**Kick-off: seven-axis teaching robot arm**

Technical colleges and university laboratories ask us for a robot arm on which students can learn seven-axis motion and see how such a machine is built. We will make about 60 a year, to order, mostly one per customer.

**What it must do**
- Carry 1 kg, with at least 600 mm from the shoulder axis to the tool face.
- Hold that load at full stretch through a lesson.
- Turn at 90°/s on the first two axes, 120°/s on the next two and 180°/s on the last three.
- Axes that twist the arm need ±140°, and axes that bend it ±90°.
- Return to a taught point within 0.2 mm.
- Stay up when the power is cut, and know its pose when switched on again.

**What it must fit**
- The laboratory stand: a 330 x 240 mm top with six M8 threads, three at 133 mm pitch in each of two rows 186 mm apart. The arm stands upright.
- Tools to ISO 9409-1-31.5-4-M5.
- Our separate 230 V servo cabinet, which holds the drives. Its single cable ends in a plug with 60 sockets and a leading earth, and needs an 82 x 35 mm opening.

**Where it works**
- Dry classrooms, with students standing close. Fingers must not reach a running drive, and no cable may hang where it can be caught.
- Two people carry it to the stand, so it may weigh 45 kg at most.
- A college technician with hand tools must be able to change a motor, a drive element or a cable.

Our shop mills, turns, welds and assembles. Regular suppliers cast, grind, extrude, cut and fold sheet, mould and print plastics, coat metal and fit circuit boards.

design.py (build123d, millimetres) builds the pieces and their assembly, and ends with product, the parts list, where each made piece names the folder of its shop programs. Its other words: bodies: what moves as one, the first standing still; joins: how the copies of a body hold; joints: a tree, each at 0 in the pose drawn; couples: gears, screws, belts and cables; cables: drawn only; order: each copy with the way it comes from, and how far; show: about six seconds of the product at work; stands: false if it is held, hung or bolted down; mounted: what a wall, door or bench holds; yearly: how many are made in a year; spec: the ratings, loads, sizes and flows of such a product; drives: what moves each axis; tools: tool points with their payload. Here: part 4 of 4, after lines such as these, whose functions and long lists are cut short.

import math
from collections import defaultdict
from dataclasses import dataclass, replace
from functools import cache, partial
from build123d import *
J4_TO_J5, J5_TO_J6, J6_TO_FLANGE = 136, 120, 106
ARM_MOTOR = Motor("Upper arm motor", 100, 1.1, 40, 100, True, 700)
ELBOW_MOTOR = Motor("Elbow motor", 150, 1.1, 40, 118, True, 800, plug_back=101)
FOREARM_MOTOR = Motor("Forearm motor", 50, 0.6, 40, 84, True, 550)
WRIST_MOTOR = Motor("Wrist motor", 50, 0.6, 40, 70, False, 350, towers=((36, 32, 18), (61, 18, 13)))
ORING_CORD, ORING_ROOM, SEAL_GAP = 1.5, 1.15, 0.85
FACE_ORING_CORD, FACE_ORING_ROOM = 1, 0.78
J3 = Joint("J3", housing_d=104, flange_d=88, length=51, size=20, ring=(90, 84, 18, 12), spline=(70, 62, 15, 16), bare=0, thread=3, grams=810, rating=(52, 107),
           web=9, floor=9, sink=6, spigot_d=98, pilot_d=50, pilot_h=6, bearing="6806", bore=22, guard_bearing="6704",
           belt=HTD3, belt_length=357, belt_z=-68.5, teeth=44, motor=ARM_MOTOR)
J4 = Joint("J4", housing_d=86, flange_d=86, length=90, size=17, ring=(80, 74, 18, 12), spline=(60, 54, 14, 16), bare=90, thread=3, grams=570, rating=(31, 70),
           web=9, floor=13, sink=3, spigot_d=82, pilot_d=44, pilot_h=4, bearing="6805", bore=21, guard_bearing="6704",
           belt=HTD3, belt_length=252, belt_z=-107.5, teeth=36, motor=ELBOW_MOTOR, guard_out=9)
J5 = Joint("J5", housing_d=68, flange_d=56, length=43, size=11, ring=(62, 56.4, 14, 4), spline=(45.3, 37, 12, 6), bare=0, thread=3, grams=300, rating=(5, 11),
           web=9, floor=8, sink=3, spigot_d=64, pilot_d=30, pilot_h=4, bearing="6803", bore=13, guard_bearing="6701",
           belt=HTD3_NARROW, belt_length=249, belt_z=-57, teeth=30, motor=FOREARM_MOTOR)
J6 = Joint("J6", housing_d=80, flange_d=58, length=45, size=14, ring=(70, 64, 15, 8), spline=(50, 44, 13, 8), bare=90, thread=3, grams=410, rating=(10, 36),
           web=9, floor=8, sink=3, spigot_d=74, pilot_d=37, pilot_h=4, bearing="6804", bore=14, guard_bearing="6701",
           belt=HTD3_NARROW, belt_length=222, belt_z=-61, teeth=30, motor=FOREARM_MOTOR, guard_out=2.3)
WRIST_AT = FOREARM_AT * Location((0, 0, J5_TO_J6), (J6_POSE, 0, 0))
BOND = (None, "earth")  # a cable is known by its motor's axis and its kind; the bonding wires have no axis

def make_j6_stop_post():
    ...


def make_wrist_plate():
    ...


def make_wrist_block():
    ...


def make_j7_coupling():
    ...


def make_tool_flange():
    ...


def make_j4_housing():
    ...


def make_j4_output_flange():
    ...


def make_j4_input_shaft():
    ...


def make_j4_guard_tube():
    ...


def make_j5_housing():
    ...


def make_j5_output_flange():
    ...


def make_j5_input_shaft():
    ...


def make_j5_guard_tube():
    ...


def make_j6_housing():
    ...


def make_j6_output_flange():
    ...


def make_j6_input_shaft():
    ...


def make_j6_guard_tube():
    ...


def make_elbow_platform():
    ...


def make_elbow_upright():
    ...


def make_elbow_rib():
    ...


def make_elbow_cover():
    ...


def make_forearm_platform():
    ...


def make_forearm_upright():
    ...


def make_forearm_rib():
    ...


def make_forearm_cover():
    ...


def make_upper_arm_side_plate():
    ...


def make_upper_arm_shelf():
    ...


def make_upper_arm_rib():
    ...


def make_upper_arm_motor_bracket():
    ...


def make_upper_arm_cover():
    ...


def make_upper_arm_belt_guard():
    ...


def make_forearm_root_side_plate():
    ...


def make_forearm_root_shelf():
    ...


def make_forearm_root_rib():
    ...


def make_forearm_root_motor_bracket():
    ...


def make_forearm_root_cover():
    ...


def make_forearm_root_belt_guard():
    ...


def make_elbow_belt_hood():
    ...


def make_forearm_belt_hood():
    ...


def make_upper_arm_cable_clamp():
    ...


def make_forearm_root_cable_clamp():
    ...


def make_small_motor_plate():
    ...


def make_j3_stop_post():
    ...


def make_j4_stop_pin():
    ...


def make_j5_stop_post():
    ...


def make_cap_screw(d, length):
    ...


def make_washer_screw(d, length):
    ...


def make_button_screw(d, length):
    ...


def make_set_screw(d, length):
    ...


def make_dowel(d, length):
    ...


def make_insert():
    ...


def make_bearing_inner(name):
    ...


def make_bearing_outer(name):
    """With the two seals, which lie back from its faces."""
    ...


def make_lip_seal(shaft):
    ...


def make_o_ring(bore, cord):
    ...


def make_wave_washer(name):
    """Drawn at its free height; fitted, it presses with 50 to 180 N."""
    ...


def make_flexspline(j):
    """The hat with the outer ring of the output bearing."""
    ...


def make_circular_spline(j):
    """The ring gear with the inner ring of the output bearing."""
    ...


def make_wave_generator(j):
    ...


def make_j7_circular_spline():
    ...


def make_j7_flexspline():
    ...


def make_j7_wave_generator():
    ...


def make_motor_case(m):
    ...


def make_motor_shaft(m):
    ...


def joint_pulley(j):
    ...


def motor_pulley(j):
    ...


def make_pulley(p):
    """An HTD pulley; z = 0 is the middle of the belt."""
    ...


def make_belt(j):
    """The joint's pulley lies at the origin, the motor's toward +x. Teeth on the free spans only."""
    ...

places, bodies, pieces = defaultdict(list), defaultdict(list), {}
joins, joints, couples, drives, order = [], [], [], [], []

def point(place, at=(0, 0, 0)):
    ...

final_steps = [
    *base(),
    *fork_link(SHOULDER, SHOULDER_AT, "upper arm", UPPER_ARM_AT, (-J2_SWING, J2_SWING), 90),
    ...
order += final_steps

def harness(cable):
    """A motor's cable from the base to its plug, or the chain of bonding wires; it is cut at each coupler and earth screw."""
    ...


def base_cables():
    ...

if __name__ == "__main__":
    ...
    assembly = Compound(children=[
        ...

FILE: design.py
        *[place * make_set_screw(3, 6) for place in places["Set screw M3x6"]],  # Set screw M3x6
        *[place * make_dowel(3, 8) for place in places["Dowel 3x8"]],  # Dowel 3x8
        *[place * make_cap_screw(3, 25) for place in places["Cap screw M3x25"]],  # Cap screw M3x25
        *[place * make_motor_case(ARM_MOTOR) for place in places["Upper arm motor"]],  # Upper arm motor
        *[place * make_motor_shaft(ARM_MOTOR) for place in places["Upper arm motor shaft"]],  # Upper arm motor shaft
        *[place * make_pulley(motor_pulley(J3)) for place in places["Pulley 3M 24T x 9 bore 8"]],  # Pulley 3M 24T x 9 bore 8
        *[place * make_belt(J3) for place in places["J3 belt"]],  # J3 belt
        *[place * make_small_motor_plate() for place in places["Small motor plate"]],  # Small motor plate
        *[place * make_cap_screw(4, 10) for place in places["Cap screw M4x10"]],  # Cap screw M4x10
        *[place * make_upper_arm_shelf() for place in places["Upper arm shelf"]],  # Upper arm shelf
        *[place * make_upper_arm_side_plate() for place in places["Upper arm side plate"]],  # Upper arm side plate
        *[place * make_upper_arm_rib() for place in places["Upper arm rib"]],  # Upper arm rib
        *[place * make_upper_arm_motor_bracket() for place in places["Upper arm motor bracket"]],  # Upper arm motor bracket
        *[place * make_j3_stop_post() for place in places["J3 stop post"]],  # J3 stop post
        *[place * make_upper_arm_cover() for place in places["Upper arm cover"]],  # Upper arm cover
        *[place * make_upper_arm_cable_clamp() for place in places["Upper arm cable clamp"]],  # Upper arm cable clamp
        *[place * make_button_screw(3, 8) for place in places["Button screw M3x8"]],  # Button screw M3x8
        *[place * make_washer_screw(4, 12) for place in places["Washer screw M4x12"]],  # Washer screw M4x12
        *[place * make_upper_arm_belt_guard() for place in places["Upper arm belt guard"]],  # Upper arm belt guard
        *[place * make_j4_housing() for place in places["J4 housing"]],  # J4 housing
        *[place * make_j4_output_flange() for place in places["J4 output flange"]],  # J4 output flange
        *[place * make_j4_input_shaft() for place in places["J4 input shaft"]],  # J4 input shaft
        *[place * make_j4_guard_tube() for place in places["J4 guard tube"]],  # J4 guard tube
        *[place * make_lip_seal(25) for place in places["Lip seal 25"]],  # Lip seal 25
        *[place * make_o_ring(J4.oring_bore, ORING_CORD) for place in places["J4 O ring"]],  # J4 O ring
        *[place * make_o_ring(J4.face_oring_bore, FACE_ORING_CORD) for place in places["J4 face O ring"]],  # J4 face O ring
        *[place * make_wave_washer("6805") for place in places["Wave washer 6805"]],  # Wave washer 6805
        *[place * make_flexspline(J4) for place in places["J4 flexspline"]],  # J4 flexspline
        *[place * make_circular_spline(J4) for place in places["J4 circular spline"]],  # J4 circular spline
        *[place * make_wave_generator(J4) for place in places["J4 wave generator"]],  # J4 wave generator
        *[place * make_bearing_inner("6805") for place in places["Bearing 6805 inner ring"]],  # Bearing 6805 inner ring
        *[place * make_bearing_outer("6805") for place in places["Bearing 6805 outer ring"]],  # Bearing 6805 outer ring
        *[place * make_pulley(joint_pulley(J4)) for place in places["Pulley 3M 36T x 9 bore 24"]],  # Pulley 3M 36T x 9 bore 24
        *[place * make_set_screw(3, 5) for place in places["Set screw M3x5"]],  # Set screw M3x5
        *[place * make_motor_case(ELBOW_MOTOR) for place in places["Elbow motor"]],  # Elbow motor
        *[place * make_motor_shaft(ELBOW_MOTOR) for place in places["Elbow motor shaft"]],  # Elbow motor shaft
        *[place * make_belt(J4) for place in places["J4 belt"]],  # J4 belt
        *[place * make_elbow_upright() for place in places["Elbow upright"]],  # Elbow upright
        *[place * make_elbow_rib() for place in places["Elbow rib"]],  # Elbow rib
        *[place * make_elbow_platform() for place in places["Elbow platform"]],  # Elbow platform
        *[place * make_cap_screw(4, 14) for place in places["Cap screw M4x14"]],  # Cap screw M4x14
        *[place * make_j4_stop_pin() for place in places["J4 stop pin"]],  # J4 stop pin
        *[place * make_elbow_cover() for place in places["Elbow cover"]],  # Elbow cover
        *[place * make_insert() for place in places["Insert"]],  # Insert
        *[place * make_elbow_belt_hood() for place in places["Elbow belt hood"]],  # Elbow belt hood
        *[place * make_cap_screw(3, 14) for place in places["Cap screw M3x14"]],  # Cap screw M3x14
        *[place * make_j5_housing() for place in places["J5 housing"]],  # J5 housing
        *[place * make_j5_output_flange() for place in places["J5 output flange"]],  # J5 output flange
        *[place * make_j5_input_shaft() for place in places["J5 input shaft"]],  # J5 input shaft
        *[place * make_j5_guard_tube() for place in places["J5 guard tube"]],  # J5 guard tube
        *[place * make_lip_seal(17) for place in places["Lip seal 17"]],  # Lip seal 17
        *[place * make_o_ring(J5.oring_bore, ORING_CORD) for place in places["J5 O ring"]],  # J5 O ring
        *[place * make_o_ring(J5.face_oring_bore, FACE_ORING_CORD) for place in places["J5 face O ring"]],  # J5 face O ring
        *[place * make_wave_washer("6803") for place in places["Wave washer 6803"]],  # Wave washer 6803
        *[place * make_flexspline(J5) for place in places["J5 flexspline"]],  # J5 flexspline
        *[place * make_circular_spline(J5) for place in places["J5 circular spline"]],  # J5 circular spline
        *[place * make_wave_generator(J5) for place in places["J5 wave generator"]],  # J5 wave generator
        *[place * make_bearing_inner("6803") for place in places["Bearing 6803 inner ring"]],  # Bearing 6803 inner ring
        *[place * make_bearing_outer("6803") for place in places["Bearing 6803 outer ring"]],  # Bearing 6803 outer ring
        *[place * make_bearing_inner("6701") for place in places["Bearing 6701 inner ring"]],  # Bearing 6701 inner ring
        *[place * make_bearing_outer("6701") for place in places["Bearing 6701 outer ring"]],  # Bearing 6701 outer ring
        *[place * make_pulley(joint_pulley(J5)) for place in places["Pulley 3M 30T x 6 bore 16"]],  # Pulley 3M 30T x 6 bore 16
        *[place * make_cap_screw(3, 20) for place in places["Cap screw M3x20"]],  # Cap screw M3x20
        *[place * make_motor_case(FOREARM_MOTOR) for place in places["Forearm motor"]],  # Forearm motor
        *[place * make_motor_shaft(FOREARM_MOTOR) for place in places["Forearm motor shaft"]],  # Forearm motor shaft
        *[place * make_pulley(motor_pulley(J5)) for place in places["Pulley 3M 24T x 6 bore 8"]],  # Pulley 3M 24T x 6 bore 8
        *[place * make_belt(J5) for place in places["J5 belt"]],  # J5 belt
        *[place * make_forearm_root_shelf() for place in places["Forearm root shelf"]],  # Forearm root shelf
        *[place * make_forearm_root_side_plate() for place in places["Forearm root side plate"]],  # Forearm root side plate
        *[place * make_forearm_root_rib() for place in places["Forearm root rib"]],  # Forearm root rib
        *[place * make_forearm_root_motor_bracket() for place in places["Forearm root motor bracket"]],  # Forearm root motor bracket
        *[place * make_j5_stop_post() for place in places["J5 stop post"]],  # J5 stop post
        *[place * make_cap_screw(3, 30) for place in places["Cap screw M3x30"]],  # Cap screw M3x30
        *[place * make_forearm_root_cover() for place in places["Forearm root cover"]],  # Forearm root cover
        *[place * make_forearm_root_cable_clamp() for place in places["Forearm root cable clamp"]],  # Forearm root cable clamp
        *[place * make_forearm_root_belt_guard() for place in places["Forearm root belt guard"]],  # Forearm root belt guard
        *[place * make_j6_housing() for place in places["J6 housing"]],  # J6 housing
        *[place * make_j6_output_flange() for place in places["J6 output flange"]],  # J6 output flange
        *[place * make_j6_input_shaft() for place in places["J6 input shaft"]],  # J6 input shaft
        *[place * make_j6_guard_tube() for place in places["J6 guard tube"]],  # J6 guard tube
        *[place * make_lip_seal(20) for place in places["Lip seal 20"]],  # Lip seal 20
        *[place * make_o_ring(J6.oring_bore, ORING_CORD) for place in places["J6 O ring"]],  # J6 O ring
        *[place * make_o_ring(J6.face_oring_bore, FACE_ORING_CORD) for place in places["J6 face O ring"]],  # J6 face O ring
        *[place * make_wave_washer("6804") for place in places["Wave washer 6804"]],  # Wave washer 6804
        *[place * make_flexspline(J6) for place in places["J6 flexspline"]],  # J6 flexspline
        *[place * make_circular_spline(J6) for place in places["J6 circular spline"]],  # J6 circular spline
        *[place * make_wave_generator(J6) for place in places["J6 wave generator"]],  # J6 wave generator
        *[place * make_bearing_inner("6804") for place in places["Bearing 6804 inner ring"]],  # Bearing 6804 inner ring
        *[place * make_bearing_outer("6804") for place in places["Bearing 6804 outer ring"]],  # Bearing 6804 outer ring
        *[place * make_pulley(joint_pulley(J6)) for place in places["Pulley 3M 30T x 6 bore 19"]],  # Pulley 3M 30T x 6 bore 19
        *[place * make_set_screw(3, 4) for place in places["Set screw M3x4"]],  # Set screw M3x4
        *[place * make_belt(J6) for place in places["J6 belt"]],  # J6 belt
        *[place * make_forearm_upright() for place in places["Forearm upright"]],  # Forearm upright
        *[place * make_forearm_rib() for place in places["Forearm rib"]],  # Forearm rib
        *[place * make_forearm_platform() for place in places["Forearm platform"]],  # Forearm platform
        *[place * make_j6_stop_post() for place in places["J6 stop post"]],  # J6 stop post
        *[place * make_forearm_cover() for place in places["Forearm cover"]],  # Forearm cover
        *[place * make_forearm_belt_hood() for place in places["Forearm belt hood"]],  # Forearm belt hood
        *[place * make_wrist_block() for place in places["Wrist block"]],  # Wrist block
        *[place * make_motor_case(WRIST_MOTOR) for place in places["Wrist motor"]],  # Wrist motor
        *[place * make_motor_shaft(WRIST_MOTOR) for place in places["Wrist motor shaft"]],  # Wrist motor shaft
        *[place * make_j7_coupling() for place in places["J7 coupling"]],  # J7 coupling
        *[place * make_j7_circular_spline() for place in places["J7 circular spline"]],  # J7 circular spline
        *[place * make_j7_flexspline() for place in places["J7 flexspline"]],  # J7 flexspline
        *[place * make_j7_wave_generator() for place in places["J7 wave generator"]],  # J7 wave generator
        *[place * make_lip_seal(16) for place in places["Lip seal 16"]],  # Lip seal 16
        *[place * make_set_screw(4, 4) for place in places["Set screw M4x4"]],  # Set screw M4x4
        *[place * make_tool_flange() for place in places["Tool flange"]],  # Tool flange
        *[place * make_wrist_plate() for place in places["Wrist plate"]],  # Wrist plate
    ])

product = {
    "name": "Seven-axis teaching robot arm",
    "yearly": 60,
    "pieces": pieces,
    "bodies": dict(bodies),
    "joins": joins,
    "joints": joints,
    "couples": couples,
    # Rated and peak torque: what the drives' current limits give through the gearing. J1 to J6 have hard stops just beyond their ranges; J7 carries no cable and needs none.
    "drives": drives,
    "tools": [{"on": "Tool flange-1", "at": point(WRIST_AT, (0, 0, J6_TO_FLANGE)), "payload_kg": 1}],
    # Supply, all from the control cabinet (220 to 240 V AC, with its own 10 A breaker). Its cable ends in sockets; two jack screws lock that plug onto the pins of the base's connector.
    #   motor rails: seven servo drives, 200 V three-phase, each set to the continuous and peak limit in DRIVE_AMPS: at most 4.8 A for J1 and J2, 2.6 A for J3, 1.4 A for J4 to J7
    #   brake rail: 24 V DC, 1.5 A; one switched output of each drive for J2 to J6, 0.3 A each
    #   encoder rail: 5 V DC, 0.7 A, by the trunk cable to the backup board
    #   backup rail: 3.6 V, under 1 mA, from two lithium cells, each behind its own fuse, resistor and diode on the backup board
    # Each motor and its brake: one power cable (U, V, W, earth, brake pair) from the connector to its power plug. The phases are 0.5 mm2 for 7 A at J1 and J2, which pass no coupler;
    #   the others are 0.25 mm2 for 4 A and pass 5 A couplers.
    # Each encoder: one screened cable (5 V, 0 V, backup, data pair, screen) from its socket on the backup board to its encoder plug; the trunk takes the data pairs to the drives.
    #   The screen has its own contact in every coupler, and is earthed through the board's metal spacers. Power and encoder lines share no coupler.
    # The cables are loose, fine-stranded ETFE cores in braided sleeves, so a joint's twist only winds them round each other. That takes up to 3 mm of length,
    #   which comes from a bight beside each joint; the floor clamp, the hoods' combs and the arms' clamps keep it from the contacts.
    # Each length is made and tested on the bench and threaded with its housings on; only those through J5 and J6 get one end's housing afterwards. The plugs on the board are not drawn
    # Earth: a 1.5 mm2 lead from the connector's leading pin to the base plate, and a 1.5 mm2 bonding wire across each joint from J1 to J6, each on a ring terminal.
    #   A link's plates are bonded to each other through the bare threads and seats of their screws; the panel has the connector's studs.
    # The two emergency stops (pendant and external) are wired to the cabinet's safety relay, which cuts the drives and the brake rail.
    #   The door switch of the screen round the arm is in series with the external one.
    "cables": [*[length for axis in range(1, 8) for kind in ("power", "encoder") for length in harness((axis, kind))], *harness(BOND), *base_cables()],
    # Cap screws are class 12.9, and all screws are set with medium threadlocker. The reducers are greased, and the cables go in link by link; none of this is a step here
    "order": order,
    "show": [
        {"move": {"J1": 60, "J2": 25, "J4": -15, "J6": 25}, "seconds": 1.2},
        {"move": {"J2": 45, "J4": 0, "J6": -10, "J7": 90}, "seconds": 0.8},
        {"move": {"J1": 120, "J2": 10, "J3": 50, "J4": -30, "J5": -60, "J6": 0}, "seconds": 1.2},
        {"move": {"J1": 180, "J2": 40, "J3": -35, "J4": -5, "J5": 50, "J6": 20, "J7": -120}, "seconds": 1.4},
        {"move": {"J1": 0, "J2": 0, "J3": 0, "J4": 0, "J5": 0, "J6": 0, "J7": 0}, "seconds": 2},
    ],
    "stands": False,  # bolted to its stand
    "mounted": ["Base plate-1"],
    "spec": {"grams": 40000, "volts": 230, "mates": [["Tool flange-1", "PCD 31.5"]]},
}
